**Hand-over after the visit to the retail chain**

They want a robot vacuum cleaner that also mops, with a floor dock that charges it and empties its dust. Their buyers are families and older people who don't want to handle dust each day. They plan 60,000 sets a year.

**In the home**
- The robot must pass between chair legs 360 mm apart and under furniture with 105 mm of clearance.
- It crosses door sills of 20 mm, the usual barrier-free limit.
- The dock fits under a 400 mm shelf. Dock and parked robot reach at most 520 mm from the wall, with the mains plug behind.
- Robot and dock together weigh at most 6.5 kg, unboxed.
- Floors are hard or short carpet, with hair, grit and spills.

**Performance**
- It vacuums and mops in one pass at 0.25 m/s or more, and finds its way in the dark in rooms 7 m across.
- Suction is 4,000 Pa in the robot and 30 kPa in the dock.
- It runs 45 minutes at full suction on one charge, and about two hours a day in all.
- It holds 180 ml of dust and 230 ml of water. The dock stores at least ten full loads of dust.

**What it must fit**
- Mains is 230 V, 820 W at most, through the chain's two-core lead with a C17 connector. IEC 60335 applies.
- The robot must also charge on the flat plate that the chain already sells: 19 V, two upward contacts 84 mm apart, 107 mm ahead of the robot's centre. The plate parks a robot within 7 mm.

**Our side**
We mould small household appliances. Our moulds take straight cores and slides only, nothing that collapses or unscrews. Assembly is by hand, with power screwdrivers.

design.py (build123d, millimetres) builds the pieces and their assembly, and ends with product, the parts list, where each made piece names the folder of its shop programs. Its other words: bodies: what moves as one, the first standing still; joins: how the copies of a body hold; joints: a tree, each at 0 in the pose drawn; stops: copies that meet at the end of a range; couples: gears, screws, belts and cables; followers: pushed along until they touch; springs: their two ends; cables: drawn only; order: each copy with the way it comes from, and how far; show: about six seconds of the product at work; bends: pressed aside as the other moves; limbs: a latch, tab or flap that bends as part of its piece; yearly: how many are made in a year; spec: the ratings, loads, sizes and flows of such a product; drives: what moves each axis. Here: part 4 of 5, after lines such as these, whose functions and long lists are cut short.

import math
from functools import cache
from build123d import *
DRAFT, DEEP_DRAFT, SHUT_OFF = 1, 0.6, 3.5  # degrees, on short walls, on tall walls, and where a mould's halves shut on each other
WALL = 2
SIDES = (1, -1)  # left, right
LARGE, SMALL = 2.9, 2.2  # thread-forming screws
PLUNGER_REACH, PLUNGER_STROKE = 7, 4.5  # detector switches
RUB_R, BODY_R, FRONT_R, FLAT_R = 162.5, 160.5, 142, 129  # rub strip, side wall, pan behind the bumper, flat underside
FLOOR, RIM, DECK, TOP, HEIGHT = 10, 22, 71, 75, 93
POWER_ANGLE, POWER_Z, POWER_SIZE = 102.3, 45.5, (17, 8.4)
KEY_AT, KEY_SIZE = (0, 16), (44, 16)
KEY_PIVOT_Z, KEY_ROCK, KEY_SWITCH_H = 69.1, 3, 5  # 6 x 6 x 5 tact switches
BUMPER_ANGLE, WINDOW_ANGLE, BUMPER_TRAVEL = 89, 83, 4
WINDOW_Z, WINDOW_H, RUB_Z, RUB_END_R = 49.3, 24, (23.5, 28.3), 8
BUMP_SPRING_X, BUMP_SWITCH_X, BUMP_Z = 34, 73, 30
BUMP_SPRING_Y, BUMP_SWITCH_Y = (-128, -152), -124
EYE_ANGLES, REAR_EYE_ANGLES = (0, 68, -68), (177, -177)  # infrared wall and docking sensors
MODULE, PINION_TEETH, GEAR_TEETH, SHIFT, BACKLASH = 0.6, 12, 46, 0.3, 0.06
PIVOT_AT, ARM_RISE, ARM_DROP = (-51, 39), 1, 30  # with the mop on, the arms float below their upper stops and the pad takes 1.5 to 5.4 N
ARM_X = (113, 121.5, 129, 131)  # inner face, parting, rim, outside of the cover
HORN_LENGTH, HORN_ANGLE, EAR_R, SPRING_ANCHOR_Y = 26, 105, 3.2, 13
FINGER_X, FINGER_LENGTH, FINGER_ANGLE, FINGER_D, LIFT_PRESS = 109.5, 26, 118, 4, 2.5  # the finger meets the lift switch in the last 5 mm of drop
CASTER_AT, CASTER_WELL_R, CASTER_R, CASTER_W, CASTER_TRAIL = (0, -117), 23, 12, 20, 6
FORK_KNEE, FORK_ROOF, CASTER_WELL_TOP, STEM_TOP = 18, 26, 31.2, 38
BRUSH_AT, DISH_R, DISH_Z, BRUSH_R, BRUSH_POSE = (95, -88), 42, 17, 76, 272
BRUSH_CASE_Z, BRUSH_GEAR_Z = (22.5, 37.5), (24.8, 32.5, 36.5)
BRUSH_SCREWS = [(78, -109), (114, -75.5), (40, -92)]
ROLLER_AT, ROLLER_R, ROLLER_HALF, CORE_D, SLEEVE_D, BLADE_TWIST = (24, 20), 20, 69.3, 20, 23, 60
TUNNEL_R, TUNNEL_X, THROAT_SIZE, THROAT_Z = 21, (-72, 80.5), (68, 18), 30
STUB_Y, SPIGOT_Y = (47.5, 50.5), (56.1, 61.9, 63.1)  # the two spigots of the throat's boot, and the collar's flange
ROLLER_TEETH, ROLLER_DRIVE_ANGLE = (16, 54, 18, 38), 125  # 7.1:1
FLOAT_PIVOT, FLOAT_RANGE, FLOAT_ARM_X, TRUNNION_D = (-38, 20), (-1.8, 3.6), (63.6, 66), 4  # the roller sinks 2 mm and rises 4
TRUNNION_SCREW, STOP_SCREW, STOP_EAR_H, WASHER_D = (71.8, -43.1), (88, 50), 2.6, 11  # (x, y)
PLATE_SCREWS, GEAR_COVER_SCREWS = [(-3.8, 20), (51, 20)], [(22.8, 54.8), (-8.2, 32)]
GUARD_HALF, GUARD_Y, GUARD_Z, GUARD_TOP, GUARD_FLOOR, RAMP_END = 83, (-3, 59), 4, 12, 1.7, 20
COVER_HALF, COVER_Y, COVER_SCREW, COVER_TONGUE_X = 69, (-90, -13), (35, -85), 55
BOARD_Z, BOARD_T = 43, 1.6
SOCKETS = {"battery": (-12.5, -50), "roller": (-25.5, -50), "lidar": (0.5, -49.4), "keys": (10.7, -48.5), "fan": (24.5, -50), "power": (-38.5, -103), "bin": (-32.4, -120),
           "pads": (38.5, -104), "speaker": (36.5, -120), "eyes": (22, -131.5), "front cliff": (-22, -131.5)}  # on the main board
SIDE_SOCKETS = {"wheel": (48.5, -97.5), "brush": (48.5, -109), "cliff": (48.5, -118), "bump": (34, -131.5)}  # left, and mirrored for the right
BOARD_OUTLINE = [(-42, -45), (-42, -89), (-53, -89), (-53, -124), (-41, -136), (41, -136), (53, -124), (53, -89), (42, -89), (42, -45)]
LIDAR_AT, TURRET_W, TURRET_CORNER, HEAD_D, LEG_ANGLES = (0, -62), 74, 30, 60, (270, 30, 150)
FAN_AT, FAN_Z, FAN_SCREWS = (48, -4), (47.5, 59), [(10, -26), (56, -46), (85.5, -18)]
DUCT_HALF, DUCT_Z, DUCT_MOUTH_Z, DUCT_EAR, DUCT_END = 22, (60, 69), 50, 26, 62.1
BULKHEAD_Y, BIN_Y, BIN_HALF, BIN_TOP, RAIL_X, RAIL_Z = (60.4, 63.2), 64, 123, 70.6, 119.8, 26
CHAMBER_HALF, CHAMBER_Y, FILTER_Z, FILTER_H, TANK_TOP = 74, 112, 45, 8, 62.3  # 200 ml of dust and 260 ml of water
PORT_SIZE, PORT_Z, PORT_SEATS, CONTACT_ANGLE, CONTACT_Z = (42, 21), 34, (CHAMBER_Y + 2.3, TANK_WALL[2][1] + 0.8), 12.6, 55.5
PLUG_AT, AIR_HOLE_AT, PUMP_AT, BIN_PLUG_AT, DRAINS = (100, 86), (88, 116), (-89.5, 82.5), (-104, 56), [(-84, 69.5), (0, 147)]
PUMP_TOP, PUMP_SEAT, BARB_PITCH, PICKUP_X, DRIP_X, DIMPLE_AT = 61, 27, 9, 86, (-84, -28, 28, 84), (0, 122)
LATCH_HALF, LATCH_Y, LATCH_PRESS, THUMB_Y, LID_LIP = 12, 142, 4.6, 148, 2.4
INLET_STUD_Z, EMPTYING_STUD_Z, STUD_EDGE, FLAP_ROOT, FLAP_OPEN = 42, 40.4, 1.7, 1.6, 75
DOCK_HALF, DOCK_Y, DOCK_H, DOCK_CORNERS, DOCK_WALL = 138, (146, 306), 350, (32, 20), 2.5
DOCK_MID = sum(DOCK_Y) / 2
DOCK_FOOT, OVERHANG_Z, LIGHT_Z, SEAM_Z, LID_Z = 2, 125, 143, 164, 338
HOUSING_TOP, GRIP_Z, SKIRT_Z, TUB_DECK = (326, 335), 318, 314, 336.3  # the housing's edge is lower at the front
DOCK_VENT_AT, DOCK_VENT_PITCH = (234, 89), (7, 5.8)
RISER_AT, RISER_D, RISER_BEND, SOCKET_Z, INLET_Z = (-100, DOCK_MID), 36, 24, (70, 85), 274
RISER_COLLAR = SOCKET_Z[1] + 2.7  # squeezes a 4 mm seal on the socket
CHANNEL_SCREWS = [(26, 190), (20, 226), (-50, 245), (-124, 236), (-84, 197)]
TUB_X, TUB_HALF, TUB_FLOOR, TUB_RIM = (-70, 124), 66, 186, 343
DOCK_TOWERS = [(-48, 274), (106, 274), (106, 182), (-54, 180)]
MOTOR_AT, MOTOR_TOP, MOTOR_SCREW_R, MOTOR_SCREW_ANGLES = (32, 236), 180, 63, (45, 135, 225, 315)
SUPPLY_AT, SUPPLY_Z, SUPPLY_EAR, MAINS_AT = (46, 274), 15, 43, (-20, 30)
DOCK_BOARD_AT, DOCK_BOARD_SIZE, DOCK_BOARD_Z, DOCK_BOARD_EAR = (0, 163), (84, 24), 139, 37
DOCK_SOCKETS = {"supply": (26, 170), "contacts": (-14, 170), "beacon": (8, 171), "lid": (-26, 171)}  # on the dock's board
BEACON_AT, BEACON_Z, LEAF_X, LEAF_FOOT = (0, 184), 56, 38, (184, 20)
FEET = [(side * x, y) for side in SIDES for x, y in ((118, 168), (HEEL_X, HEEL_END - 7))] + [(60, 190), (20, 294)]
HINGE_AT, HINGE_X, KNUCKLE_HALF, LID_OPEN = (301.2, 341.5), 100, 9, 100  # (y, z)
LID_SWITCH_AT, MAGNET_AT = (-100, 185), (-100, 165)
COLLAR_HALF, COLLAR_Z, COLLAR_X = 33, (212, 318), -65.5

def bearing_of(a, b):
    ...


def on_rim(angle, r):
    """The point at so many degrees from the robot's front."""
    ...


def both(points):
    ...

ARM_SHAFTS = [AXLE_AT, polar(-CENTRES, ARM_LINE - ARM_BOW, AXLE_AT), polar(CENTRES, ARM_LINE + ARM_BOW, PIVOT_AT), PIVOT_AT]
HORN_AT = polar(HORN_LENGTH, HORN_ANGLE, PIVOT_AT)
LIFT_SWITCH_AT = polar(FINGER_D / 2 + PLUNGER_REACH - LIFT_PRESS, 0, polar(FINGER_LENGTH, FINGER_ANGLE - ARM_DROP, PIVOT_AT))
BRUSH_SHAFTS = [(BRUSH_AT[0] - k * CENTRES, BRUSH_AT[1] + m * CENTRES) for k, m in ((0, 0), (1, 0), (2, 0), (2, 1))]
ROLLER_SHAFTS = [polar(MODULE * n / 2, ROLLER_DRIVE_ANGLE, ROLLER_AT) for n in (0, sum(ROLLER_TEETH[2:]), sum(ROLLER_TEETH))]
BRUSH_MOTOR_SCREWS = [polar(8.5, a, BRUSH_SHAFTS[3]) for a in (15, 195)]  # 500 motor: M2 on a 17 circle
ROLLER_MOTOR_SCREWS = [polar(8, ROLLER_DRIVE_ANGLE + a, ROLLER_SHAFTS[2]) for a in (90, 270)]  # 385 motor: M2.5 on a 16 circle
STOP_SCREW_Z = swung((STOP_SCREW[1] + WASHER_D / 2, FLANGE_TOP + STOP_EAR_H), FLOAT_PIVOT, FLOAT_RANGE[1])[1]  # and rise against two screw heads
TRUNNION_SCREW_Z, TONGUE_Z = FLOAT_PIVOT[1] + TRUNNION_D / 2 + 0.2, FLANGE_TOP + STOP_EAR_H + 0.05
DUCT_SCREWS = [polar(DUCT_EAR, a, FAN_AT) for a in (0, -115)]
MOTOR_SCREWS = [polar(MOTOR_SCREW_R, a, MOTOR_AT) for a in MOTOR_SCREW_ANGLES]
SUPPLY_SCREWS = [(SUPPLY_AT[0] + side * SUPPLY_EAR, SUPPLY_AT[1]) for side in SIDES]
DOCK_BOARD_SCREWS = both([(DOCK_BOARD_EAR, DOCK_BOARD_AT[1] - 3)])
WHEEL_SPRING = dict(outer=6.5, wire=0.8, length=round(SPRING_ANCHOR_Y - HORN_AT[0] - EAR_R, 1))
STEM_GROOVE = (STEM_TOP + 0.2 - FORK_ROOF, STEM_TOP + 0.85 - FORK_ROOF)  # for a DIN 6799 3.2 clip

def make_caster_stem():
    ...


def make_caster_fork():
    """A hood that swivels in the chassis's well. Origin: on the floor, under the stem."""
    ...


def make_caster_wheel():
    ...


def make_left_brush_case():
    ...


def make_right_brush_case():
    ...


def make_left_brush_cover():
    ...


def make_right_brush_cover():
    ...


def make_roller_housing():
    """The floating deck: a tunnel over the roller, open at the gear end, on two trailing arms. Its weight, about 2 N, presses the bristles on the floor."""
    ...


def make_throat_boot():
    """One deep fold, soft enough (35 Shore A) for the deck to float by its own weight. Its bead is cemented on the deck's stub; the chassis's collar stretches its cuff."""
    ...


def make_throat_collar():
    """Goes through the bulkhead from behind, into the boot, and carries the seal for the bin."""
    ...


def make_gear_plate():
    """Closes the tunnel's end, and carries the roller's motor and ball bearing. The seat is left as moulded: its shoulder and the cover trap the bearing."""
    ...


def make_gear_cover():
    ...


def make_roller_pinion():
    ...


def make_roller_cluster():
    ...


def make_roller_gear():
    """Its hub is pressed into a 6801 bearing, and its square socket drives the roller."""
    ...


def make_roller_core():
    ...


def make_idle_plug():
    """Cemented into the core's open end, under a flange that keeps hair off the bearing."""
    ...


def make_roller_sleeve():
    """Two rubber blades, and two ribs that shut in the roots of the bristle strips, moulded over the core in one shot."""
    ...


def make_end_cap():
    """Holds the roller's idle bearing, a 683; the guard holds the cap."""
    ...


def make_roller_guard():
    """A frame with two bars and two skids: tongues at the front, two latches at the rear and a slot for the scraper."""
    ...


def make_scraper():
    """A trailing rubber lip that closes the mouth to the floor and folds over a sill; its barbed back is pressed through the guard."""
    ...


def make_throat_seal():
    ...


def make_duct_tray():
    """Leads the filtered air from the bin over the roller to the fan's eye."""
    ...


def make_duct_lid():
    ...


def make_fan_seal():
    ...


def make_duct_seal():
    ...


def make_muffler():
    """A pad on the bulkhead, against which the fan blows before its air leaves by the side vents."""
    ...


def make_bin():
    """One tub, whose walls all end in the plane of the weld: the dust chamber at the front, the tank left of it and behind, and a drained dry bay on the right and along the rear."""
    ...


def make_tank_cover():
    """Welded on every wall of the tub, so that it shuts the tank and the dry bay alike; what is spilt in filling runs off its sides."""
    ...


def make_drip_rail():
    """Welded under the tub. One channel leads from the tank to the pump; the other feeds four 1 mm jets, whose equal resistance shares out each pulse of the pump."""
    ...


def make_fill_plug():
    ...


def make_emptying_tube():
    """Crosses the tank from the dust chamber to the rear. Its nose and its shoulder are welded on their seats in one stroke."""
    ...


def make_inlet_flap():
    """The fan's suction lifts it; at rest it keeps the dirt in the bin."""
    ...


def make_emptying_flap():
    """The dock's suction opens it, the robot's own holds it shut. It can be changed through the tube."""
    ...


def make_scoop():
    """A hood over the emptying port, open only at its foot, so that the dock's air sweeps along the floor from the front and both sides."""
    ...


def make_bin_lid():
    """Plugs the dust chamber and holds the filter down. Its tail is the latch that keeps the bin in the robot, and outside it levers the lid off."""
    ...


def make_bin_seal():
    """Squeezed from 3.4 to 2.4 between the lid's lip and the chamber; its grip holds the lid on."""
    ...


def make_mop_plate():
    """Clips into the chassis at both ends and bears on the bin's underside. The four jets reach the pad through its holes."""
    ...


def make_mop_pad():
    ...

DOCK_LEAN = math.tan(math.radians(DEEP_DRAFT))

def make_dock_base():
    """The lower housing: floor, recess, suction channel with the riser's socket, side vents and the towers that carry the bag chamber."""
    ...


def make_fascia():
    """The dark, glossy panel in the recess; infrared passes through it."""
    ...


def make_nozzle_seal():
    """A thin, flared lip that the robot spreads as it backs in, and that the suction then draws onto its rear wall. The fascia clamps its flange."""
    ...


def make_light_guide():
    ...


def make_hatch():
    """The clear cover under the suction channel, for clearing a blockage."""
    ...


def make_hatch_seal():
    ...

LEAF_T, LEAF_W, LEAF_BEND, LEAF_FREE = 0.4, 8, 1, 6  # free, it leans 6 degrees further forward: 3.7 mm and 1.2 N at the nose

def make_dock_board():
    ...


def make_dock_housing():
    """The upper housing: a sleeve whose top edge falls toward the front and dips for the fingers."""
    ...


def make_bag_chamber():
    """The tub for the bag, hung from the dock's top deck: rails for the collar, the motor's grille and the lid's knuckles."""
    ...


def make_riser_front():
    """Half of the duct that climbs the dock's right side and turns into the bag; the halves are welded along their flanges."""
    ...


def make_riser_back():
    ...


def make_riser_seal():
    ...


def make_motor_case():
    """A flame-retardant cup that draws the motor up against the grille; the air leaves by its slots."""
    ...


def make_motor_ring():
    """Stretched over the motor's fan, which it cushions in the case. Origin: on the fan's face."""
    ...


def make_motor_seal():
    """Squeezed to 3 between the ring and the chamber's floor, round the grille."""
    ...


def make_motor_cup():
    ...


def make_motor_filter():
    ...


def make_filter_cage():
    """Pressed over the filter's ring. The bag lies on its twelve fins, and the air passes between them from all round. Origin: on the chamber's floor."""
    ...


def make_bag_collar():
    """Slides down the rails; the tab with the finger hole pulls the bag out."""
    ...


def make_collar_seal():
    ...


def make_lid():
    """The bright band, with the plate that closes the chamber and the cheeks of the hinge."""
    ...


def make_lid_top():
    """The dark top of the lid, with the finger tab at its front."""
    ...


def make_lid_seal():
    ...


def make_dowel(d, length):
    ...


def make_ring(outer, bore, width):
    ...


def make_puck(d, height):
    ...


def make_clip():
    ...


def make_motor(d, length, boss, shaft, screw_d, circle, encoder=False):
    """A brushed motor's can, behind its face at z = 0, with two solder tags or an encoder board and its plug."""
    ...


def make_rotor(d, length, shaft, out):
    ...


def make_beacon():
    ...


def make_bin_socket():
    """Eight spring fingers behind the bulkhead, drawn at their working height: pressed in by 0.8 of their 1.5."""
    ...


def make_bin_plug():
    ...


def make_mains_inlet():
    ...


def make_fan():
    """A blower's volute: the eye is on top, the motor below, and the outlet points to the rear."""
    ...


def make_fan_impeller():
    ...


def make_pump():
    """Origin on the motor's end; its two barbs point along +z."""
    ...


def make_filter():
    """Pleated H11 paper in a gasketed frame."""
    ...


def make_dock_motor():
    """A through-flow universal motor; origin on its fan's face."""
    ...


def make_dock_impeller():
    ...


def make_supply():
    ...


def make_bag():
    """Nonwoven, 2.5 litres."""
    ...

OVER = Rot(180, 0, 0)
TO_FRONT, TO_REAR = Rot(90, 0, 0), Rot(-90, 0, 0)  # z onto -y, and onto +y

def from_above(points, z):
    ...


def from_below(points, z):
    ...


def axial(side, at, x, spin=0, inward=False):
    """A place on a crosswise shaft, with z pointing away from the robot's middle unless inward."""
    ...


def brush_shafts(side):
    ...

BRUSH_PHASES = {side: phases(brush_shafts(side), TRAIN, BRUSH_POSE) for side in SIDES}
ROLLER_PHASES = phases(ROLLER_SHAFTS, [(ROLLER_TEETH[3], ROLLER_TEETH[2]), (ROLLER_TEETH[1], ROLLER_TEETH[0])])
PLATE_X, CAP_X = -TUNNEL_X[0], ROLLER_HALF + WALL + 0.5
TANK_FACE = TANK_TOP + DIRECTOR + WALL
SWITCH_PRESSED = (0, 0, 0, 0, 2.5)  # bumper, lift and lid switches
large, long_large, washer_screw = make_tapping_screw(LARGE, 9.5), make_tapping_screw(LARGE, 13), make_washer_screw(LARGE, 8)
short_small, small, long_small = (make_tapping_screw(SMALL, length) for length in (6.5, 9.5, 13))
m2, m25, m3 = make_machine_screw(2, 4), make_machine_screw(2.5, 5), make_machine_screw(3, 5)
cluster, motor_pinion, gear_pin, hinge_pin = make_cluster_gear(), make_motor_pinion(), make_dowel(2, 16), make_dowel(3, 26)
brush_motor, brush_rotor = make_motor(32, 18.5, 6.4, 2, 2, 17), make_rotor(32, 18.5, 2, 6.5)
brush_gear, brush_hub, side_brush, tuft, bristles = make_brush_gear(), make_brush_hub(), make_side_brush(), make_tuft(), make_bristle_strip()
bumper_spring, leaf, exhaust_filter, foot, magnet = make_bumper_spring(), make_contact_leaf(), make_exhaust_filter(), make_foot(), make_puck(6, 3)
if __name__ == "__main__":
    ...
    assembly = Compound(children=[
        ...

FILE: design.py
        Pos(*CASTER_AT) * make_caster_fork(),  # Caster fork-1
        Pos(*CASTER_AT, FORK_ROOF) * make_caster_stem(),  # Caster stem-1
        Pos(*CASTER_AT, FORK_ROOF + STEM_GROOVE[0]) * make_clip(),  # Caster clip-1
        axial(1, (CASTER_AT[1] - CASTER_TRAIL, CASTER_R), 0) * make_caster_wheel(),  # Caster wheel-1
        axial(1, (CASTER_AT[1] - CASTER_TRAIL, CASTER_R), -13) * make_dowel(3, 26),  # Caster pin-1

        Location() * make_left_brush_case(),  # Left brush case-1
        Location() * make_right_brush_case(),  # Right brush case-1
        Location() * make_left_brush_cover(),  # Left brush cover-1
        Location() * make_right_brush_cover(),  # Right brush cover-1
        *[place * long_small for place in from_above(both(BRUSH_SCREWS), BRUSH_CASE_Z[1] + WALL)],  # Brush case screw
        *[Pos(*brush_shafts(side)[3], BRUSH_CASE_Z[1] + WALL) * Rot(0, 0, side * bearing_of(BRUSH_SHAFTS[3], BRUSH_MOTOR_SCREWS[0])) * OVER * brush_motor for side in SIDES],  # Brush motor
        *[Pos(*brush_shafts(side)[3], BRUSH_CASE_Z[1] + WALL) * OVER * brush_rotor for side in SIDES],  # Brush rotor
        *[place * m2 for place in from_below(both(BRUSH_MOTOR_SCREWS), BRUSH_CASE_Z[1])],  # Brush motor screw
        *[Pos(*brush_shafts(side)[3], BRUSH_GEAR_Z[2] + 0.7) * Rot(0, 0, BRUSH_PHASES[side][3]) * OVER * motor_pinion for side in SIDES],  # Motor pinion
        *[Pos(*brush_shafts(side)[k], BRUSH_GEAR_Z[k]) * Rot(0, 0, BRUSH_PHASES[side][k]) * OVER * cluster for side in SIDES for k in (1, 2)],  # Cluster gear
        *[place * gear_pin for place in from_above(both(BRUSH_SHAFTS[1:3]), BRUSH_CASE_Z[0])],  # Gear pin
        *[Pos(*at, BRUSH_GEAR_Z[0]) * Rot(0, 0, BRUSH_POSE) * brush_gear for at in both([BRUSH_AT])],  # Brush gear
        *[Pos(*at) * Rot(0, 0, BRUSH_POSE) * brush_hub for at in both([BRUSH_AT])],  # Brush hub
        *[Pos(*at) * Rot(0, 0, BRUSH_POSE) * side_brush for at in both([BRUSH_AT])],  # Side brush
        *[Pos(*at) * Rot(0, 0, BRUSH_POSE + 120 * k) * tuft for at in both([BRUSH_AT]) for k in range(3)],  # Tuft
        *[place * small for place in from_below(both([BRUSH_AT]), FLOOR - 0.1)],  # Side brush screw

        Location() * make_roller_housing(),  # Roller housing-1
        *[place * washer_screw for place in from_above(both([TRUNNION_SCREW]), TRUNNION_SCREW_Z) + from_above(both([STOP_SCREW]), STOP_SCREW_Z)],  # Deck screw
        Location() * make_gear_plate(),  # Gear plate-1
        *[axial(-1, at, PLATE_X + WALL) * small for at in PLATE_SCREWS],  # Gear plate screw
        Location() * make_gear_cover(),  # Gear cover-1
        *[axial(-1, at, PLATE_X, inward=True) * small for at in GEAR_COVER_SCREWS],  # Gear cover screw
        axial(-1, ROLLER_SHAFTS[2], PLATE_X, ROLLER_DRIVE_ANGLE + 90) * make_motor(27.7, 38, 10, 2.3, 2.5, 16),  # Roller motor-1
        axial(-1, ROLLER_SHAFTS[2], PLATE_X) * make_rotor(27.7, 38, 2.3, 14),  # Roller rotor-1
        *[axial(-1, at, PLATE_X + WALL) * m25 for at in ROLLER_MOTOR_SCREWS],  # Roller motor screw
        axial(-1, ROLLER_SHAFTS[2], PLATE_X + 9.9, ROLLER_PHASES[2]) * make_roller_pinion(),  # Roller pinion-1
        axial(-1, ROLLER_SHAFTS[1], PLATE_X + 13.8, ROLLER_PHASES[1], inward=True) * make_roller_cluster(),  # Roller cluster gear-1
        axial(-1, ROLLER_SHAFTS[1], PLATE_X + 1) * make_dowel(2, 14),  # Roller gear pin-1
        axial(-1, ROLLER_AT, PLATE_X + 10.2, inward=True) * make_roller_gear(),  # Roller gear-1
        axial(-1, ROLLER_AT, PLATE_X + 1.2) * make_ring(21, 15.06, 5),  # Drive bearing outer ring-1
        axial(-1, ROLLER_AT, PLATE_X + 1.2) * make_ring(15, 12, 5),  # Drive bearing inner ring-1
        axial(1, ROLLER_AT, 0) * make_roller_core(),  # Roller core-1
        axial(1, ROLLER_AT, 0) * make_roller_sleeve(),  # Roller sleeve-1
        axial(1, ROLLER_AT, ROLLER_HALF) * make_idle_plug(),  # Idle plug-1
        axial(1, ROLLER_AT, CAP_X - 7) * make_dowel(3, 10),  # Idle pin-1
        axial(1, ROLLER_AT, CAP_X) * make_ring(7, 4.36, 3),  # Idle bearing outer ring-1
        axial(1, ROLLER_AT, CAP_X) * make_ring(4.3, 3, 3),  # Idle bearing inner ring-1
        Location() * make_end_cap(),  # End cap-1
        *[axial(1, ROLLER_AT, 0, a) * bristles for a in (0, 180)],  # Bristle strip
        Location() * make_roller_guard(),  # Roller guard-1
        Location() * make_scraper(),  # Scraper-1
        Location() * make_throat_boot(),  # Throat boot-1
        Location() * make_throat_collar(),  # Throat collar-1
        Pos(0, SPIGOT_Y[2], THROAT_Z) * TO_REAR * make_throat_seal(),  # Throat seal-1

        Location() * make_fan(),  # Fan-1
        Pos(*FAN_AT, FAN_Z[0] + WALL) * make_fan_impeller(),  # Fan impeller-1
        *[place * large for place in from_above(FAN_SCREWS, FAN_Z[0] + WALL)],  # Fan screw
        Pos(*FAN_AT, FAN_Z[1]) * make_fan_seal(),  # Fan seal-1
        Pos(FAN_AT[0] + 33, BULKHEAD_Y[0] + 0.45, sum(FAN_Z) / 2) * TO_FRONT * make_muffler(),  # Muffler-1
        Location() * make_duct_tray(),  # Duct tray-1
        Location() * make_duct_lid(),  # Duct lid-1
        *[place * short_small for place in from_above(DUCT_SCREWS, DUCT_Z[1])],  # Duct screw
        Pos(FAN_AT[0], DUCT_END, (DUCT_MOUTH_Z + BIN_TOP - WALL) / 2) * TO_REAR * make_duct_seal(),  # Duct seal-1

        Location() * make_bin(),  # Bin-1
        Location() * make_bin_lid(),  # Bin lid-1
        Pos(0, 0, BIN_TOP - WALL - 4) * make_bin_seal(),  # Bin seal-1
        Location() * make_tank_cover(),  # Tank cover-1
        Location() * make_emptying_tube(),  # Emptying tube-1
        Pos(0, PORT_SEATS[0], EMPTYING_STUD_Z) * Rot(0, 0, 180) * TO_FRONT * make_emptying_flap(),  # Emptying flap-1
        Pos(0, BIN_Y + WALL + 1.03, INLET_STUD_Z) * Rot(0, 0, 180) * TO_FRONT * make_inlet_flap(),  # Inlet flap-1
        Location() * make_scoop(),  # Scoop-1
        Location() * make_drip_rail(),  # Drip rail-1
        Pos(*PLUG_AT, TANK_FACE + WALL) * make_fill_plug(),  # Fill plug-1
        Pos(*AIR_HOLE_AT, TANK_FACE) * make_puck(8, 0.3),  # Tank vent-1
        Pos(0, 0, FILTER_Z) * make_filter(),  # Filter-1
        Pos(*PUMP_AT, PUMP_TOP) * OVER * make_pump(),  # Pump-1
        Pos(BIN_PLUG_AT[0], BULKHEAD_Y[1] - 0.45, BIN_PLUG_AT[1]) * TO_FRONT * make_bin_socket(),  # Bin socket-1
        Pos(BIN_PLUG_AT[0], BIN_Y + 0.1, BIN_PLUG_AT[1]) * TO_REAR * make_bin_plug(),  # Bin plug-1
        Location() * make_mop_plate(),  # Mop plate-1
        Location() * make_mop_pad(),  # Mop pad-1

        Location() * make_dock_base(),  # Dock base-1
        Location() * make_dock_housing(),  # Dock housing-1
        Location() * make_fascia(),  # Fascia-1
        Location() * make_nozzle_seal(),  # Nozzle seal-1
        Pos(0, DOCK_Y[0] + (SEAM_Z - LIGHT_Z) * DOCK_LEAN, LIGHT_Z) * Rot(DEEP_DRAFT, 0, 0) * TO_REAR * make_light_guide(),  # Light guide-1
        Location() * make_hatch(),  # Hatch-1
        Pos(0, 0, DOCK_FOOT + 5) * make_hatch_seal(),  # Hatch seal-1
        *[place * large for place in from_below(CHANNEL_SCREWS, DOCK_FOOT + 3)],  # Hatch screw
        *[place * foot for place in from_above(FEET, DOCK_FOOT)],  # Foot
        *[Pos(side * LEAF_X, 0, 0) * leaf for side in SIDES],  # Contact leaf
        *[place * large for place in from_above(both([(LEAF_X, LEAF_FOOT[0])]), LEAF_FOOT[1] + LEAF_T)],  # Contact screw
        Pos(*BEACON_AT, BEACON_Z) * make_beacon(),  # Beacon-1
        Pos(*BEACON_AT, BEACON_Z + 1.6) * short_small,  # Beacon screw-1
        Pos(*DOCK_BOARD_AT, DOCK_BOARD_Z) * make_dock_board(),  # Dock board-1
        *[place * short_small for place in from_above(DOCK_BOARD_SCREWS, DOCK_BOARD_Z + BOARD_T)],  # Dock board screw
        Pos(*SUPPLY_AT, SUPPLY_Z) * make_supply(),  # Power supply-1
        *[place * large for place in from_above(SUPPLY_SCREWS, SUPPLY_Z + WALL)],  # Supply screw
        Pos(MAINS_AT[0], DOCK_Y[1] - 1.28, MAINS_AT[1]) * TO_FRONT * make_mains_inlet(),  # Mains inlet-1
        *[axial(side, DOCK_VENT_AT, DOCK_HALF - 3.2, inward=True) * exhaust_filter for side in SIDES],  # Exhaust filter
        Location() * make_bag_chamber(),  # Bag chamber-1
        *[place * long_large for place in from_above(DOCK_TOWERS, TUB_FLOOR + DOCK_WALL)],  # Chamber screw
        Location() * make_riser_front(),  # Riser front-1
        Location() * make_riser_back(),  # Riser back-1
        Pos(*RISER_AT, RISER_COLLAR - 4) * make_riser_seal(),  # Riser seal-1
        Pos(*MOTOR_AT, TUB_FLOOR - 4.5) * make_motor_seal(),  # Motor seal-1
        Pos(*MOTOR_AT, MOTOR_TOP) * make_dock_motor(),  # Dock motor-1
        Pos(*MOTOR_AT, MOTOR_TOP - 18) * make_dock_impeller(),  # Dock impeller-1
        Location() * make_motor_case(),  # Motor case-1
        Pos(*MOTOR_AT, MOTOR_TOP) * make_motor_ring(),  # Motor ring-1
        Pos(*MOTOR_AT, MOTOR_TOP - 110) * make_motor_cup(),  # Motor cup-1
        *[place * large for place in from_below(MOTOR_SCREWS, TUB_FLOOR - 2.5)],  # Motor case screw
        Pos(*MOTOR_AT, TUB_FLOOR + DOCK_WALL) * make_motor_filter(),  # Motor filter-1
        Pos(*MOTOR_AT, TUB_FLOOR + DOCK_WALL) * make_filter_cage(),  # Filter cage-1
        Location() * make_bag(),  # Bag-1
        Location() * make_bag_collar(),  # Bag collar-1
        axial(1, (DOCK_MID, INLET_Z), COLLAR_X, inward=True) * make_collar_seal(),  # Collar seal-1
        Location() * make_lid(),  # Lid-1
        Location() * make_lid_top(),  # Lid top-1
        Pos(0, 0, TUB_RIM - 1) * make_lid_seal(),  # Lid seal-1
        *[axial(side, HINGE_AT, HINGE_X - 13) * hinge_pin for side in SIDES],  # Hinge pin
        *[Pos(*MAGNET_AT, z) * magnet for z in (TUB_RIM - 3, TUB_RIM)],  # Magnet
    ])


# ---------------------------------------------------------------- product

X, Y, Z = [1, 0, 0], [0, 1, 0], [0, 0, 1]
ABOVE, BELOW, AHEAD, BEHIND, LEFT, RIGHT = Z, [0, 0, -1], [0, -1, 0], Y, X, [-1, 0, 0]
HANDS = [(1, "left", "Left", 1), (2, "right", "Right", -1)]
BLACK, GLOSS, GREY, WHITE, FOAM = "#1f1f21 plastic", "#0c0c0e plastic", "#3a3b3f plastic", "white plastic", "dark grey foam"


def copies(name, count, group=1):
    """So many copies of a piece; group 2 is the next as many."""
    return [f"{name}-{k + 1}" for k in range(count * (group - 1), count * group)]


def made(material, finish, *names, **more):
    return {name: {"folder": name.lower().replace(" ", "_"), "material": material, "finish": finish, **more} for name in names}


def standard(size, *names):
    return {name: {"bought": size} for name in names}


def unit(what, material, finish, grams, **more):
    return {"bought": what, "material": material, "finish": finish, "grams": grams, **more}


def motor(case, rotor, what, grams, screw_d, pitch, circle):
    threads = [{"male": False, "d": screw_d, "pitch": pitch, "from": [side * circle / 2, 0, 0], "to": [side * circle / 2, 0, -3.5]} for side in SIDES]
    return {case: unit(what, "steel", "zinc steel", round(0.7 * grams), threads=threads), rotor: unit(what, "steel", "steel", round(0.3 * grams))}


SWITCH, LIDAR = "snap-in detector switch 30 V 0.1 A, 4.5 mm stroke", "360 degree lidar 5 V 2 W, 8 m, with its motor and belt"
FAN, DOCK_FAN = "brushless fan motor 14.4 V 22 W, 4000 Pa, with volute and driver", "universal fan motor 230 V 800 W, 30 kPa, with thermal cut-out"
PIECES = {
    **made("ABS", BLACK, "Chassis", "Top shell", "Bumper", "Bumper strip", "Battery cover", "Left wheel housing", "Right wheel housing", "Wheel hub", "Roller housing",
           "Gear cover", "Roller core", "Idle plug", "End cap", "Throat collar", "Brush hub", "Bin", "Bin lid", "Tank cover", "Emptying tube", "Scoop", "Drip rail", "Mop plate",
           "Riser front", "Riser back"),
    **made("ABS", GLOSS, "Top panel"),
    **made("ABS V0", GLOSS, "Bag chamber"),
    **made("ABS", GREY, "Turret", "Roller guard", "Lid top"),
    **made("ABS", "light grey plastic", "Duct tray", "Duct lid", "Filter cage"),
    **made("ABS", "#dcdcde paint", "Lid"),
    **made("ABS V0", "#2b2c2f plastic", "Dock base", "Dock housing"),
    **made("PC", GLOSS, "Bumper window", "Fascia"),
    **made("PC", "clear", "Light guide", "Hatch"),
    **made("PC", "#2a2a2e translucent plastic", "Keypad"),
    **made("PP V0", BLACK, "Motor case"),
    **made("PP", "light grey plastic", "Bag collar"),
    **made("PA6", BLACK, "Left arm", "Right arm", "Left arm cover", "Right arm cover", "Left brush case", "Right brush case", "Left brush cover", "Right brush cover", "Gear plate",
           "Caster fork"),
    **made("acetal (POM)", WHITE, "Cluster gear", "Wheel gear", "Brush gear", "Roller gear"),
    **made("PA6", WHITE, "Motor pinion", "Roller cluster gear"),
    **made("acetal (POM)", WHITE, "Roller pinion"),
    **made("acetal (POM)", GLOSS, "Caster wheel"),
    **made("TPU", "#262626 rubber", "Tyre", "Side brush"),
    **made("TPU", "grey rubber", "Roller sleeve"),
    **made("rubber EPDM", "black rubber", "Motor ring", "Motor cup", "Scraper", "Throat boot"),
    **made("silicone", "black rubber", "Nozzle seal", "Emptying flap", "Inlet flap"),
    **made("silicone", "orange rubber", "Fill plug"),
    **made("foam", FOAM, "Throat seal", "Duct seal", "Fan seal", "Muffler", "Battery foam", "Bin seal", "Hatch seal", "Riser seal", "Motor seal", "Collar seal", "Lid seal",
           "Motor filter", "Exhaust filter"),
    **made("fabric", "#5b9fe3 fabric", "Mop pad"),
    **made("cold-heading steel C10C", "zinc steel", "Axle", "Caster stem"),
    **made("stainless steel 304", "stainless steel", "Wheel spring", "Bumper spring"),
    **made("brass C260", "nickel", "Charging pad", "Rear pad", set=True),
    **made("phosphor bronze", "nickel", "Contact leaf", flexible=True),
    **made("FR4", "green", "Main board", "Key board", "Dock board"),
    **standard("TAPPING 2.9x13", "Shell screw", "Lidar screw", "Chamber screw"),
    **standard("TAPPING 2.9x9.5", "Wheel housing screw", "Fan screw", "Hatch screw", "Contact screw", "Supply screw", "Motor case screw"),
    **standard("TAPPING 2.2x13", "Brush case screw"),

    **standard("TAPPING 2.2x9.5", "Battery cover screw", "Strip screw", "Arm screw", "Side brush screw", "Gear plate screw", "Gear cover screw"),
    **standard("TAPPING 2.2x6.5", "Key board screw", "Main board screw", "Duct screw", "Beacon screw", "Dock board screw"),
    # the motors' screws have a locking patch
    **standard("ISO7045 M3x5", "Wheel motor screw"), **standard("ISO7045 M2.5x5", "Roller motor screw"), **standard("ISO7045 M2x4", "Brush motor screw"),
    **standard("ISO2338 2x16", "Gear pin"), **standard("ISO2338 2x14", "Roller gear pin"), **standard("DIN6799 3.2", "Caster clip"),
    "Caster pin": unit("pin 3 x 26, knurled at one end", "steel", "zinc steel", 1.4), "Idle pin": unit("pin 3 x 10, knurled at one end", "steel", "zinc steel", 0.5),
    "Deck screw": unit("washer-head thread-forming screw 2.9 x 8", "steel", "zinc steel", 1.1, threads=[{"male": True, "d": LARGE, "pitch": -1.1, "from": [0, 0, 0], "to": [0, 0, -8]}]),
    "Hinge pin": unit("centre-grooved pin 3 x 26", "steel", "zinc steel", 1.4),
    **standard("BEARING 6801", "Drive bearing outer ring", "Drive bearing inner ring"), **standard("BEARING 683", "Idle bearing outer ring", "Idle bearing inner ring"),
    **standard("FOOT 12x2", "Foot"), **standard("MAGNET 6x3", "Magnet"),
    **motor("Wheel motor", "Wheel rotor", "DC motor 370, 14.4 V 3 W, 4800 rpm, with magnetic encoder and knurled shaft", 56, 3, 0.5, 17),
    **motor("Brush motor", "Brush rotor", "DC motor 500, 14.4 V 1 W, 7900 rpm, with knurled shaft", 45, 2, 0.4, 17),
    **motor("Roller motor", "Roller rotor", "DC motor 385, 14.4 V 10 W, 9300 rpm, with knurled shaft", 72, 2.5, 0.45, 16),
    "Lidar base": unit(LIDAR, "ABS", BLACK, 115), "Lidar head": unit(LIDAR, "ABS", BLACK, 50),
    "Fan": unit(FAN, "ABS", BLACK, 95), "Fan impeller": unit(FAN, "PC", WHITE, 30),
    "Dock motor": unit(DOCK_FAN, "steel", "zinc steel", 680), "Dock impeller": unit(DOCK_FAN, "steel", "aluminium", 300),
    "Switch": unit(SWITCH, "PA6", BLACK, 1), "Plunger": unit(SWITCH, "acetal (POM)", WHITE, 0.1),
    "Battery": unit("lithium-ion battery pack 14.4 V 2600 mAh, four 18650 cells with protection board, thermistor and contact pads", "PVC", "blue plastic", 200),
    "Battery socket": unit("snap-in spring contact connector, 3 ways, 5 A, 1.5 mm stroke", "PA6", BLACK, 1),
    "Cliff sensor": unit("snap-in infrared cliff sensor 3.3 V", "PC", GLOSS, 3),
    "Infrared sensor": unit("infrared proximity sensor and beacon receiver 3.3 V", "PC", GLOSS, 1),
    "Power switch": unit("snap-in rocker switch 30 V 6 A", "PA6", BLACK, 3),
    "Speaker": unit("speaker 15 mm, 8 ohm 0.8 W", "steel", "zinc steel", 2),
    "Pump": unit("diaphragm water pump 5 V 0.5 W with check valve", "ABS", WHITE, 16),
    "Tank vent": unit("self-adhesive vent membrane 8 mm on a polyester carrier", "PET", WHITE, 0.1),
    "Filter": unit("pleated H11 air filter with gasket", "paper", WHITE, 16),
    "Bin socket": unit("snap-in spring contact connector, 8 ways, 2 A, 1.5 mm stroke", "PA6", BLACK, 2),
    "Bin plug": unit("contact plate connector, 8 ways, 2 A", "PA6", BLACK, 2),
    "Tuft": unit("nylon bristle tuft", "PA6", BLACK, 0.2, flexible=True),
    "Bristle strip": unit("nylon strip brush", "PA6", BLACK, 2.5),
    "Beacon": unit("infrared beacon module 5 V 0.3 W", "PC", GLOSS, 3),
    "Power supply": unit("enclosed power supply 230 V to 19 V 1 A, class II, with fuse and 10 A relay", "PC V0", BLACK, 110),
    "Mains inlet": unit("IEC 60320 C18 mains inlet 250 V 10 A", "PBT-GF30 V0", BLACK, 10),
    "Bag": unit("nonwoven dust bag 2.5 L", "PP", "white fabric", 22),
}


def put(names, way=None, travel=40, **more):
    names = [names] if isinstance(names, str) else names
    return {"put": [n if n[0] == "@" or n[-1].isdigit() else n + "-1" for n in names], **({"from": way, "travel": travel} if way else {}), **more}


def group(name, steps, way=None, travel=80, **more):
    return [{"group": name, "steps": steps}, put("@" + name, way, travel, **more)]


def wheel_module(n, hand, Hand, side):
    out, inward = ([side, 0, 0], [-side, 0, 0])
    slow, fast = copies("Cluster gear", 2, n)
    arm = [put(f"{Hand} arm"), put([f"Wheel motor-{n}", f"Wheel rotor-{n}"], inward), put(copies("Wheel motor screw", 2, n), out), put(f"Motor pinion-{n}", out),
           put(copies("Gear pin", 2, n), out), put(fast, out), put(slow, out),
           *group(f"{hand} axle", [put(f"Wheel gear-{n}"), put(f"Axle-{n}", out)], out),
           *group(f"{hand} tyre", [put(f"Wheel hub-{n}"), put(f"Tyre-{n}", in_place="poured")], inward),
           put(f"{Hand} arm cover", out), put(copies("Arm screw", 3, n), out)]
    return [*group(f"{hand} arm", arm, ABOVE), *group(f"{hand} hood", [put(f"{Hand} wheel housing"), put([f"Switch-{n + 2}", f"Plunger-{n + 2}"], AHEAD)], ABOVE),
            put(copies("Wheel housing screw", 3, n), ABOVE), put(f"Wheel spring-{n}", ABOVE)]


def brush_module(n, hand, Hand, side):
    cover = [put(f"{Hand} brush cover"), put([f"Brush motor-{n}", f"Brush rotor-{n}"], ABOVE), put(copies("Brush motor screw", 2, n), BELOW), put(f"Motor pinion-{n + 2}", BELOW)]
    return [put(f"{Hand} brush case", ABOVE, 60), put(copies("Gear pin", 2, n + 2), ABOVE, 60), put(f"Brush gear-{n}", ABOVE, 70),
            *(put(gear, ABOVE, 60) for gear in copies("Cluster gear", 2, n + 2)), *group(f"{hand} brush motor", cover, ABOVE), put(copies("Brush case screw", 3, n), ABOVE, 50)]


def outward(angle, way=1):
    return [*on_rim(angle, way), 0]


ROLLER_DRIVE = [put("Gear plate"), put(["Drive bearing outer ring", "Drive bearing inner ring"], RIGHT), put("Roller gear", RIGHT), put("Roller gear pin", RIGHT),
                put(["Roller motor", "Roller rotor"], LEFT), put(copies("Roller motor screw", 2), RIGHT), put("Roller cluster gear", RIGHT), put("Roller pinion", RIGHT),
                put("Gear cover", RIGHT), put(copies("Gear cover screw", 2), LEFT)]
ROLLER = [put(["Roller core", *copies("Bristle strip", 2)]), put("Roller sleeve", in_place="poured"), put("Idle plug", LEFT), put("Idle pin", LEFT),
          *group("end cap", [put("End cap"), put(["Idle bearing outer ring", "Idle bearing inner ring"], RIGHT)], LEFT)]
ROLLER_DECK = [put("Roller housing"), *group("roller drive", ROLLER_DRIVE, RIGHT), put(copies("Gear plate screw", 2), RIGHT), put("Throat boot", BEHIND)]
SHELL = [put("Top shell"), put("Turret", BELOW, 80), put(["Lidar base", "Lidar head"], BELOW, 80), put(copies("Lidar screw", 4), BELOW), put("Keypad", BELOW, 60),
         put("Key board", BELOW, 60), put(copies("Key board screw", 2), BELOW), put("Power switch", outward(-POWER_ANGLE)), put("Top panel", ABOVE)]
BUMPER = [put("Bumper"), put("Bumper window", AHEAD, 160), *(put(f"Infrared sensor-{k}", outward(a, -1)) for k, a in enumerate(EYE_ANGLES, 1))]
BIN = [put("Bin"), put("Drip rail", BELOW), put("Emptying tube", BEHIND, 60), put("Emptying flap", BEHIND, 60), put("Inlet flap", path=[[0, 6, 0], [0, 0, 50]]), put("Scoop", path=[[0, -4, 0], [0, 0, 60]]),
       *(put(f"Rear pad-{n}", outward(180 - side * CONTACT_ANGLE)) for n, _, _, side in HANDS),
       *(put(f"Infrared sensor-{k}", path=[outward(a, -5), [0, 0, 30]]) for k, a in enumerate(REAR_EYE_ANGLES, 4)),
       put("Bin plug", path=[[0, 2.3, 0], [0, 0, 30]]), put("Pump", ABOVE, 70), put("Tank cover", ABOVE), put(["Fill plug", "Tank vent"], ABOVE), put("Filter", ABOVE),
       *group("bin lid", [put("Bin lid"), put("Bin seal", BELOW)], ABOVE)]
ROBOT = [
    put("Chassis"), put(copies("Charging pad", 2), BELOW),
    *group("caster", [put("Caster fork"), put("Caster stem", BELOW), put("Caster wheel", BELOW), put("Caster pin", LEFT)], BELOW), put("Caster clip", path=[[-8, 0, 0], [0, 0, 50]]),
    put([*copies("Cliff sensor", 3), "Speaker"], ABOVE, 70), *(put([f"Switch-{n}", f"Plunger-{n}"], AHEAD) for n in (1, 2)), put("Bin socket", BEHIND),
    put("Battery socket", BELOW), put("Muffler", AHEAD, 20),
    *group("roller deck", ROLLER_DECK, ABOVE), put(copies("Deck screw", 4), ABOVE, 70), put("Throat collar", BEHIND), put("Throat seal", BEHIND),
    *(step for hand in HANDS for step in wheel_module(*hand) + brush_module(*hand)),
    *group("fan", [put(["Fan", "Fan impeller"]), put("Fan seal", ABOVE)], ABOVE), put(copies("Fan screw", 3), ABOVE),
    *group("duct", [put("Duct tray"), put("Duct lid", ABOVE)], ABOVE), put(copies("Duct screw", 2), ABOVE), put("Duct seal", BEHIND),
    put("Main board", ABOVE), put(copies("Main board screw", 4), ABOVE),
    *group("top", SHELL, ABOVE), put(copies("Shell screw", 6), BELOW, 70),
    put(copies("Bumper spring", 2), AHEAD), *group("bumper", BUMPER, path=[[0, 0, 3.4], [0, -170, 0]]), put("Bumper strip", BELOW), put(copies("Strip screw", 6), BELOW),
    put("Battery foam", BELOW), put("Battery", BELOW), put("Battery cover", turn={"at": [0, COVER_Y[1], FLOOR + WALL], "axis": X, "angle": 5}, path=[[0, -3, 0], [0, 0, -30]]),
    put(copies("Battery cover screw", 2), BELOW),
    *group("roller", ROLLER, path=[[4.2, 0, 0], [0, 0, -60]]),
    *group("guard", [put("Roller guard"), put("Scraper", BELOW)], BELOW, turn={"at": [0, GUARD_Y[0], FLOOR], "axis": X, "angle": -13}),
    *(step for n, hand, _, _ in HANDS for step in group(f"{hand} brush", [put([f"Brush hub-{n}", *copies("Tuft", 3, n)]), put(f"Side brush-{n}", in_place="poured")], BELOW)),
    put(copies("Side brush screw", 2), BELOW),
    *group("bin", BIN, BEHIND, 120), put("Mop plate", BELOW), put("Mop pad", BELOW),
]
CHAMBER = [put("Bag chamber"), *group("riser", [put("Riser front"), put("Riser back", BEHIND), put("Riser seal", BELOW)], RIGHT), put("Motor seal", BELOW),
           *group("motor", [put("Motor case"), put("Motor cup", ABOVE, 130), *group("fan motor", [put(["Dock motor", "Dock impeller"]), put("Motor ring", ABOVE)], ABOVE, 130)], BELOW),
           put(copies("Motor case screw", 4), BELOW), put(["Switch-5", "Plunger-5"], ABOVE), put("Magnet-1", ABOVE)]
DOCK = [
    put("Dock base"), put(copies("Foot", 6), BELOW), put("Hatch seal", BELOW), put("Hatch", BELOW), put(copies("Hatch screw", 5), BELOW),
    put("Nozzle seal", AHEAD), put("Fascia", AHEAD), put("Mains inlet", BEHIND), put("Light guide", path=[[0, 6, 0], [0, 0, 40]]),
    put(copies("Contact leaf", 2), path=[[0, 0, 1], [0, 24, 0], [0, 0, 190]]), put(copies("Contact screw", 2), ABOVE, 190),
    put("Beacon", path=[[0, 6, 0], [0, 0, 120]]), put("Beacon screw", ABOVE, 120), put("Power supply", ABOVE, 190), put(copies("Supply screw", 2), ABOVE, 190),
    put("Dock board", path=[[0, 3, 0], [0, 0, 60]]), put(copies("Dock board screw", 2), ABOVE, 60), put(copies("Exhaust filter", 2), ABOVE, 160),
    # housing and chamber are held up while the motor and the lid's switch are plugged in
    *group("tower", [put("Dock housing"), *group("chamber", CHAMBER, ABOVE, 290)], ABOVE, 130), put(copies("Chamber screw", 4), ABOVE, 180),
    put("Motor filter", ABOVE, 180), put("Filter cage", ABOVE, 180),
    put("Collar seal", path=[[12, 0, 0], [0, 0, 100]]), *group("bag", [put("Bag collar"), put("Bag", LEFT)], ABOVE, 180),
    *group("lid", [put("Lid"), put("Lid top", ABOVE), put(["Lid seal", "Magnet-2"], BELOW)], ABOVE), put("Hinge pin-1", LEFT, 60), put("Hinge pin-2", RIGHT, 60),
]


def copies_in(steps):
    return [name for step in steps for name in (copies_in(step["steps"]) if "group" in step else step["put"]) if name[0] != "@"]


def hinge(name, on, at, axis, **more):
    return {"name": name, "type": "hinge", "on": on, "moves": name, "at": list(at), "axis": axis, **more}


def slide(name, on, at, axis, span, **more):
    return {"name": name, "type": "slide", "on": on, "moves": name, "at": list(at), "axis": axis, "range": span, **more}


def gearing(shafts, gears, ratios):
    """Couples from an output back to its motor."""
    return [{"follows": b, "drive": a, "ratio": -ratio, "between": [gb, ga]} for a, b, ga, gb, ratio in zip(shafts, shafts[1:], gears, gears[1:], ratios)]


def drive(joint, by, rated, peak, rpm):
    return {"joint": joint, "by": by, "rated": rated, "peak": peak, "speed": 6 * rpm}


BODIES = {
    "bumper": copies_in(BUMPER) + ["Bumper strip-1", *copies("Strip screw", 6)], "bin": copies_in(BIN),
    "caster": ["Caster fork-1", "Caster stem-1", "Caster clip-1", "Caster pin-1"], "caster wheel": ["Caster wheel-1"],
    "roller deck": ["Roller housing-1", "Throat boot-1", "Roller guard-1", "Scraper-1", "End cap-1", "Idle bearing outer ring-1", "Gear plate-1", "Gear cover-1", "Roller motor-1",
                    "Roller gear pin-1", "Drive bearing outer ring-1", *(n for what in ("Gear plate", "Gear cover", "Roller motor") for n in copies(f"{what} screw", 2))],
    "roller": [n for n in copies_in(ROLLER) if n not in ("End cap-1", "Idle bearing outer ring-1")] + ["Roller gear-1", "Drive bearing inner ring-1"],
    "roller cluster": ["Roller cluster gear-1"], "roller rotor": ["Roller rotor-1", "Roller pinion-1"],
    "lidar": ["Lidar head-1"], "fan": ["Fan impeller-1"], "dock fan": ["Dock impeller-1"],
    "lid": ["Lid-1", "Lid top-1", "Lid seal-1", "Magnet-2"], "lid plunger": ["Plunger-5"], "keys": ["Keypad-1"],
}
JOINTS = [
    # the robot drives freely over the floor
    {"name": "travel", "type": "turn-slide", "on": "dock", "moves": "robot", "at": [0, 0, 0], "axis": AHEAD, "about": Z, "range": {"slide": [0, 400], "turn": [-180, 180]}, "loose": True,
     "after": {"travel.slide": 200}},
    slide("bumper", "robot", (0, -BODY_R, WINDOW_Z), Y, [0, BUMPER_TRAVEL]),
    slide("bin", "robot", (0, BIN_Y, RAIL_Z), Y, [0, 110], comes_out=True, after={"travel.slide": 200, "bin latch": -LATCH_PRESS}, holds_by=["Bin lid-1", "Top shell-1"]),
    hinge("caster", "robot", (*CASTER_AT, FORK_ROOF), Z, holds_by="load"), hinge("caster wheel", "caster", (0, CASTER_AT[1] - CASTER_TRAIL, CASTER_R), X),
    hinge("roller deck", "robot", (0, *FLOAT_PIVOT), X, range=list(FLOAT_RANGE), lifted=True, holds_by="load"), hinge("roller", "roller deck", (0, *ROLLER_AT), X),
    hinge("roller cluster", "roller deck", (-PLATE_X - 10, *ROLLER_SHAFTS[1]), X), hinge("roller rotor", "roller deck", (-PLATE_X, *ROLLER_SHAFTS[2]), X),
    hinge("lidar", "robot", (*LIDAR_AT, TOP), Z), hinge("fan", "robot", (*FAN_AT, FAN_Z[0]), Z), hinge("dock fan", "dock", (*MOTOR_AT, MOTOR_TOP - 40), Z),
    # a switch clicks and ends the stroke at about 2 degrees, and springs the key back; the range is that up to the skirt
    hinge("keys", "robot", (*KEY_AT, KEY_PIVOT_Z), Y, range=[-KEY_ROCK, KEY_ROCK], holds_by="hand"),
    hinge("lid", "dock", (0, *HINGE_AT), RIGHT, range=[0, LID_OPEN], holds_by="hand"),
    slide("lid plunger", "dock", (*LID_SWITCH_AT, TUB_DECK), Z, [-1, SWITCH_PRESSED[4]]),
]
COUPLES = gearing(["roller", "roller cluster", "roller rotor"], ["Roller gear-1", "Roller cluster gear-1", "Roller pinion-1"], [ROLLER_TEETH[3] / ROLLER_TEETH[2], ROLLER_TEETH[1] / ROLLER_TEETH[0]])
DRIVES = [drive("roller", ["Roller motor-1", "Roller rotor-1"], 0.06, 0.25, 1300), drive("lidar", ["Lidar base-1", "Lidar head-1"], 0.004, 0.01, 300),
          drive("fan", ["Fan-1", "Fan impeller-1"], 0.008, 0.012, 18000), drive("dock fan", ["Dock motor-1", "Dock impeller-1"], 0.14, 0.3, 35000)]
FOLLOWERS = [{"joint": "lid plunger", "between": ["Plunger-5", "Lid-1"], "toward": 1}]
STOPS = [{"joint": "bumper", "at": at, "between": ["Bumper-1", "Top shell-1"]} for at in (0, BUMPER_TRAVEL)] + [{"joint": "lid", "at": at, "between": ["Lid-1", "Bag chamber-1"]} for at in (0, LID_OPEN)]
STOPS += [{"joint": "keys", "at": at, "between": ["Keypad-1", "Key board-1"]} for at in (-KEY_ROCK, KEY_ROCK)]
STOPS += [{"joint": "roller deck", "at": at, "between": ["Roller housing-1", stop]} for at, stop in zip(FLOAT_RANGE, ("Chassis-1", "Deck screw-3"))]
SPRINGS = []
JOINS = [
    ["Top panel-1", "Top shell-1", "glue"], ["Power switch-1", "Top shell-1", "snap"], ["Speaker-1", "Chassis-1", "glue"], ["Battery foam-1", "Chassis-1", "glue"],
    *([name, "Chassis-1", "snap"] for name in [*copies("Cliff sensor", 3), *copies("Switch", 2), "Bin socket-1", "Battery socket-1", "Mop plate-1"]),
    *([f"{name}-{k}", host, "stake"] for name, host in (("Charging pad", "Chassis-1"), ("Rear pad", "Bin-1")) for k in (1, 2)),  # their tabs are folded over
    *([f"Infrared sensor-{k}", "Bumper-1" if k < 4 else "Bin-1", "glue"] for k in range(1, 6)), ["Bumper window-1", "Bumper-1", "glue"],
    ["Caster stem-1", "Caster fork-1", "press"], ["Caster pin-1", "Caster fork-1", "press"], ["Caster clip-1", "Caster stem-1", "snap"],
    ["Roller gear pin-1", "Gear plate-1", "press"], ["Roller pinion-1", "Roller rotor-1", "press"], ["Drive bearing outer ring-1", "Gear plate-1", "press"],
    ["Drive bearing inner ring-1", "Roller gear-1", "press"], ["Idle bearing outer ring-1", "End cap-1", "press"], ["Idle bearing inner ring-1", "Idle pin-1", "press"],
    ["Idle pin-1", "Idle plug-1", "press"], ["Idle plug-1", "Roller core-1", "glue"], *(["Roller sleeve-1", name, "overmould"] for name in ["Roller core-1", *copies("Bristle strip", 2)]),
    ["Roller guard-1", "Roller housing-1", "snap"], ["Scraper-1", "Roller guard-1", "snap"], ["Throat boot-1", "Roller housing-1", "glue"], ["Throat collar-1", "Chassis-1", "glue"],
    ["Throat seal-1", "Throat collar-1", "glue"], ["Fan seal-1", "Fan-1", "glue"], ["Muffler-1", "Chassis-1", "glue"], ["Duct lid-1", "Duct tray-1", "weld"], ["Duct seal-1", "Duct tray-1", "glue"],
    *([name, "Bin-1", "weld"] for name in ("Tank cover-1", "Emptying tube-1", "Drip rail-1")), *([name, "Bin-1", "snap"] for name in ("Inlet flap-1", "Emptying flap-1")),
    ["Scoop-1", "Bin-1", "glue"], ["Bin seal-1", "Bin lid-1", "glue"], ["Bin seal-1", "Tank cover-1", "press"], ["Tank vent-1", "Tank cover-1", "glue"],
    ["Fill plug-1", "Tank cover-1", "press"], ["Pump-1", "Bin-1", "glue"],
    ["Bin plug-1", "Bin-1", "glue"], ["Mop pad-1", "Mop plate-1", "glue"],  # the pad holds by hook and loop, and peels off for washing
    *([name, "Dock base-1", "glue"] for name in [*copies("Foot", 6), *copies("Exhaust filter", 2), "Fascia-1"]),
    ["Light guide-1", "Dock base-1", "glue"], ["Mains inlet-1", "Dock base-1", "snap"],
    ["Riser front-1", "Riser back-1", "weld"], ["Riser front-1", "Bag chamber-1", "glue"], ["Riser seal-1", "Riser front-1", "glue"], ["Motor seal-1", "Bag chamber-1", "glue"],
    ["Switch-5", "Bag chamber-1", "snap"], ["Magnet-1", "Bag chamber-1", "glue"],
    ["Motor filter-1", "Bag chamber-1", "press"], ["Filter cage-1", "Bag chamber-1", "press"],
    ["Bag-1", "Bag collar-1", "weld"], ["Collar seal-1", "Bag chamber-1", "glue"], ["Bag collar-1", "Bag chamber-1", "rests"],
    *([name, "Lid-1", "glue"] for name in ("Lid top-1", "Lid seal-1", "Magnet-2")), *([name, "Bag chamber-1", "press"] for name in copies("Hinge pin", 2)),
]
for n, hand, Hand, side in HANDS:
    arm, wheel, brush = f"{hand} arm", f"{hand} wheel", f"{hand} brush"
    wheel_train, brush_train = ([output, f"{output} slow gear", f"{output} fast gear", f"{output} rotor"] for output in (wheel, brush))
    wheel_gears = [f"Wheel gear-{n}", *copies("Cluster gear", 2, n), f"Motor pinion-{n}"]
    brush_gears = [f"Brush gear-{n}", *copies("Cluster gear", 2, n + 2), f"Motor pinion-{n + 2}"]
    BODIES[arm] = [f"{Hand} arm-1", f"{Hand} arm cover-1", f"Wheel motor-{n}", *copies("Wheel motor screw", 2, n), *copies("Gear pin", 2, n), *copies("Arm screw", 3, n)]
    BODIES.update({shaft: [gear] for shaft, gear in zip(wheel_train + brush_train, wheel_gears + brush_gears)})
    BODIES[wheel] += [f"Axle-{n}", f"Wheel hub-{n}", f"Tyre-{n}"]
    BODIES[brush] += [f"Brush hub-{n}", f"Side brush-{n}", f"Side brush screw-{n}", *copies("Tuft", 3, n)]
    BODIES[wheel_train[3]].append(f"Wheel rotor-{n}")
    BODIES[brush_train[3]].append(f"Brush rotor-{n}")
    BODIES.update({f"{hand} bump plunger": [f"Plunger-{n}"], f"{hand} lift plunger": [f"Plunger-{n + 2}"]})
    JOINTS += [hinge(arm, "robot", (side * ARM_X[0], *PIVOT_AT), RIGHT, range=[-ARM_RISE, ARM_DROP], lifted=True, holds_by="load"),
               *(hinge(shaft, arm, (side * ARM_X[1], *at), X) for shaft, at in zip(wheel_train, ARM_SHAFTS)),
               *(hinge(shaft, "robot", (*at, BRUSH_GEAR_Z[1]), Z) for shaft, at in zip(brush_train, brush_shafts(side))),
               slide(f"{hand} bump plunger", "robot", (side * BUMP_SWITCH_X, BUMP_SWITCH_Y, BUMP_Z), Y, [0, PLUNGER_STROKE]),
               slide(f"{hand} lift plunger", "robot", (side * FINGER_X, *LIFT_SWITCH_AT), Y, [0, PLUNGER_STROKE])]
    COUPLES += gearing(wheel_train, wheel_gears, [GEAR_TEETH / PINION_TEETH] * 3) + gearing(brush_train, brush_gears, [GEAR_TEETH / PINION_TEETH] * 3)
    DRIVES += [drive(wheel, [f"Wheel motor-{n}", f"Wheel rotor-{n}"], 0.22, 0.45, 85), drive(brush, [f"Brush motor-{n}", f"Brush rotor-{n}"], 0.04, 0.15, 140)]
    FOLLOWERS += [{"joint": f"{hand} bump plunger", "between": [f"Plunger-{n}", "Bumper-1"], "toward": -1}, {"joint": f"{hand} lift plunger", "between": [f"Plunger-{n + 2}", f"{Hand} arm-1"], "toward": -1}]
    STOPS += [{"joint": arm, "at": at, "between": [f"{Hand} arm-1", f"{Hand} wheel housing-1"]} for at in (-ARM_RISE, ARM_DROP)]
    SPRINGS += [{"copy": f"Wheel spring-{n}", "from": ["robot", [side * ARM_X[1], SPRING_ANCHOR_Y, HORN_AT[1]]], "to": [arm, [side * ARM_X[1], SPRING_ANCHOR_Y - WHEEL_SPRING["length"], HORN_AT[1]]]},
                {"copy": f"Bumper spring-{n}", "from": ["robot", [side * BUMP_SPRING_X, BUMP_SPRING_Y[0], BUMP_Z]], "to": ["bumper", [side * BUMP_SPRING_X, BUMP_SPRING_Y[1], BUMP_Z]]}]
    JOINS += [[f"Wheel gear-{n}", f"Axle-{n}", "press"], [f"Wheel hub-{n}", f"Axle-{n}", "press"], [f"Tyre-{n}", f"Wheel hub-{n}", "overmould"],
              [f"Motor pinion-{n}", f"Wheel rotor-{n}", "press"], [f"Motor pinion-{n + 2}", f"Brush rotor-{n}", "press"], [f"Switch-{n + 2}", f"{Hand} wheel housing-1", "snap"],
              *([pin, f"{Hand} arm-1", "press"] for pin in copies("Gear pin", 2, n)), *([pin, f"{Hand} brush case-1", "press"] for pin in copies("Gear pin", 2, n + 2)),
              *([f"Side brush-{n}", name, "overmould"] for name in [f"Brush hub-{n}", *copies("Tuft", 3, n)])]
MOVING = {name for names in BODIES.values() for name in names}


# ---------------------------------------------------------------- cables

RED, DARK, LOOM, BROWN, BLUE, CLEAR = "red plastic", "black plastic", "light grey plastic", "brown plastic", "blue plastic", "clear"


def cable(host, d, finish, start, way, end, on=None):
    """From a terminal (point, direction), by way of some points, to a socket; `on` carries the terminal if it moves."""
    points = [Vector(p) for p in (start[0], *way, end[0])]
    runs = [b - a for a, b in zip(points, points[1:])]
    headings = [Vector(start[1]), *(a * (b.length / a.length) + b * (a.length / b.length) for a, b in zip(runs, runs[1:])), Vector(end[1])]
    through = [[host if k or not on else on, [round(v, 1) for v in p], [round(v, 3) for v in h.normalized()]] for k, (p, h) in enumerate(zip(points, headings))]
    return {"d": d, "finish": finish, "through": through}


def upright(name, dx=0, dy=0):
    if name in DOCK_SOCKETS:
        (x, y), z = DOCK_SOCKETS[name], DOCK_BOARD_Z
    else:
        sided = {f"{hand} {what}": (side * x, y) for what, (x, y) in SIDE_SOCKETS.items() for _, hand, _, side in HANDS}
        (x, y), z = {**SOCKETS, **sided}[name], BOARD_Z
    return (x + dx, y + dy, z + BOARD_T), BELOW


def at_edge(name, dx=0):
    return (SOCKETS[name][0] + dx, BOARD_OUTLINE[0][1] - 3, BOARD_Z + BOARD_T + 2), AHEAD


def lidar_loop(x):
    """The lidar's terminal, and 165 mm of lead folded over the roller."""
    return ((x, -34, 55), BEHIND), [(x - 3, 8, 59), (x - 3, 31, 63), (x - 3, 37.5, 57), (x - 3, 31, 51), (x - 3, 21, 50.5), (x - 3, -12, 49.5)]


def eye_lead(side):
    """From a side sensor along the inside of the bumper, below the deck."""
    way = [(side * x, y, z) for x, y, z in ((137.3, -70.5, 49.5), (124, -87, 51), (96, -112, 53), (62, -130, 57), (34, -137, 60))]
    return ((side * 141, -63.5, WINDOW_Z), (-0.4 * side, -1, 0)), way + [(8, -138, 60)] * (side < 0)


# Rails: 14.4 V, 4 A from the pack through a 5 A fuse and the power switch; 5 V, 2 A (TPS54202, which turns itself off under 12 V) and 3.3 V, 0.8 A (AMS1117) from that;
#   19 V, 1 A from the dock's supply through its charge switch, the contacts and the bin's plug to the charger; 5 V in the dock from a TPS54202;
#   230 V, 3.6 A through the supply's fuse and relay. The mains cord plugs into the dock's inlet and is not drawn.
# Charger: a CN3704 on the dock's 19 V alone. It wakes a flat pack, holds 0.6 A and 16.8 V, reads the thermistor, and feeds the pack's side of the power switch.
# Wheels: a DRV8870 each, whose 0.5 A limit spares the gears, and a four-core loom for the encoder. Side brushes, roller and pump: an AO3400A each, in twin leads;
#   shunts tell a jammed roller or side brush. Fan: 14.4 V, PWM and speed to its own driver. Speaker: a PAM8302. Dock motor: the relay, which the dock's board pulls in.
# Lidar: 5 V, PWM, and serial data to the Linux module that keeps the map. Cliff and infrared sensors: 3.3 V and one input each. Keys, bumper, lift and lid switches:
#   one input each. The power switch cuts every drive of the robot; a lift switch stops the wheels, and the lid switch the dock's motor.
# Service loops let the top shell stand 100 mm up, the bumper 60 mm out and the dock's tower 170 mm up while their leads are plugged in.
# Each row: diameter, colour, terminal, way and socket
ROBOT_LEADS = [
    (1.8, RED, ((-9, -22, 39), ABOVE), [], at_edge("battery", 3)),  # battery +
    (1, RED, *lidar_loop(2), at_edge("lidar", 1.9)),  # lidar +
    (1.3, RED, ((40, -14, 44.5), (-1, -1, 0)), [(27, -35, 45)], at_edge("fan", 3)),  # fan +
    (1.8, DARK, ((-15, -22, 39), ABOVE), [], at_edge("battery", -3)),  # battery -
    (1, DARK, *lidar_loop(-2), at_edge("lidar", -1.9)),  # lidar -
    (1.3, DARK, ((38, -12, 44.5), (-1, -1, 0)), [(25, -33, 45)], at_edge("fan", -1)),  # fan -
    (1, LOOM, ((-12, -22, 39), ABOVE), [], at_edge("battery")),  # thermistor
    (1.4, LOOM, *lidar_loop(0), at_edge("lidar")),  # lidar data
    (1.8, LOOM, ((-8, -2, 64.2), AHEAD), [(-15, -10, 62), (-22, -2, 60), (-19, 36, 57), (-6, 48, 55), (7, 36, 53), (4.5, -12, 49), (4.5, -30, 48)], at_edge("keys")),  # keys
    (1.4, LOOM, ((37, -10.5, 44.5), (-1, -1, 0)), [(22.5, -32, 45)], at_edge("fan", -4)),  # fan control
    (1.4, RED, ((-32, -3.3, 59), LEFT), [(-25, -11, 55)], at_edge("roller", -1), "roller deck"),  # roller +
    (1.4, DARK, ((-32, 8, 42.9), LEFT), [(-24.5, 0, 44)], at_edge("roller", 1), "roller deck"),  # roller -
    (2.6, LOOM, ((-104, 55.8, 56), AHEAD), [(-76, 36, 59), (-29, 16, 54), (-28.5, -25, 52), (-28, -55, 54), (-34, -85, 55), (-34, -112, 56)], upright("bin")),  # bin socket
    (1.2, RED, ((78.5, -48, 49.1), ABOVE), [(61, -78, 64)], upright("left wheel", dy=4.2), "left arm"),  # left wheel +
    (1.2, DARK, ((78.5, -50, 49.3), ABOVE), [(49, -93, 51)], upright("left wheel", dy=3), "left arm"),  # left wheel -
    (1.8, LOOM, ((78.5, -54, 49.7), ABOVE), [(68, -74, 65)], upright("left wheel", dy=0.5), "left arm"),  # left wheel encoder
    (1.2, RED, ((63.3, -82.2, 59.5), AHEAD), [], upright("left brush", dy=-0.7)),  # left brush +
    (1.2, DARK, ((57.1, -59, 59.5), RIGHT), [(49, -62, 60)], upright("left brush", dy=0.7)),  # left brush -
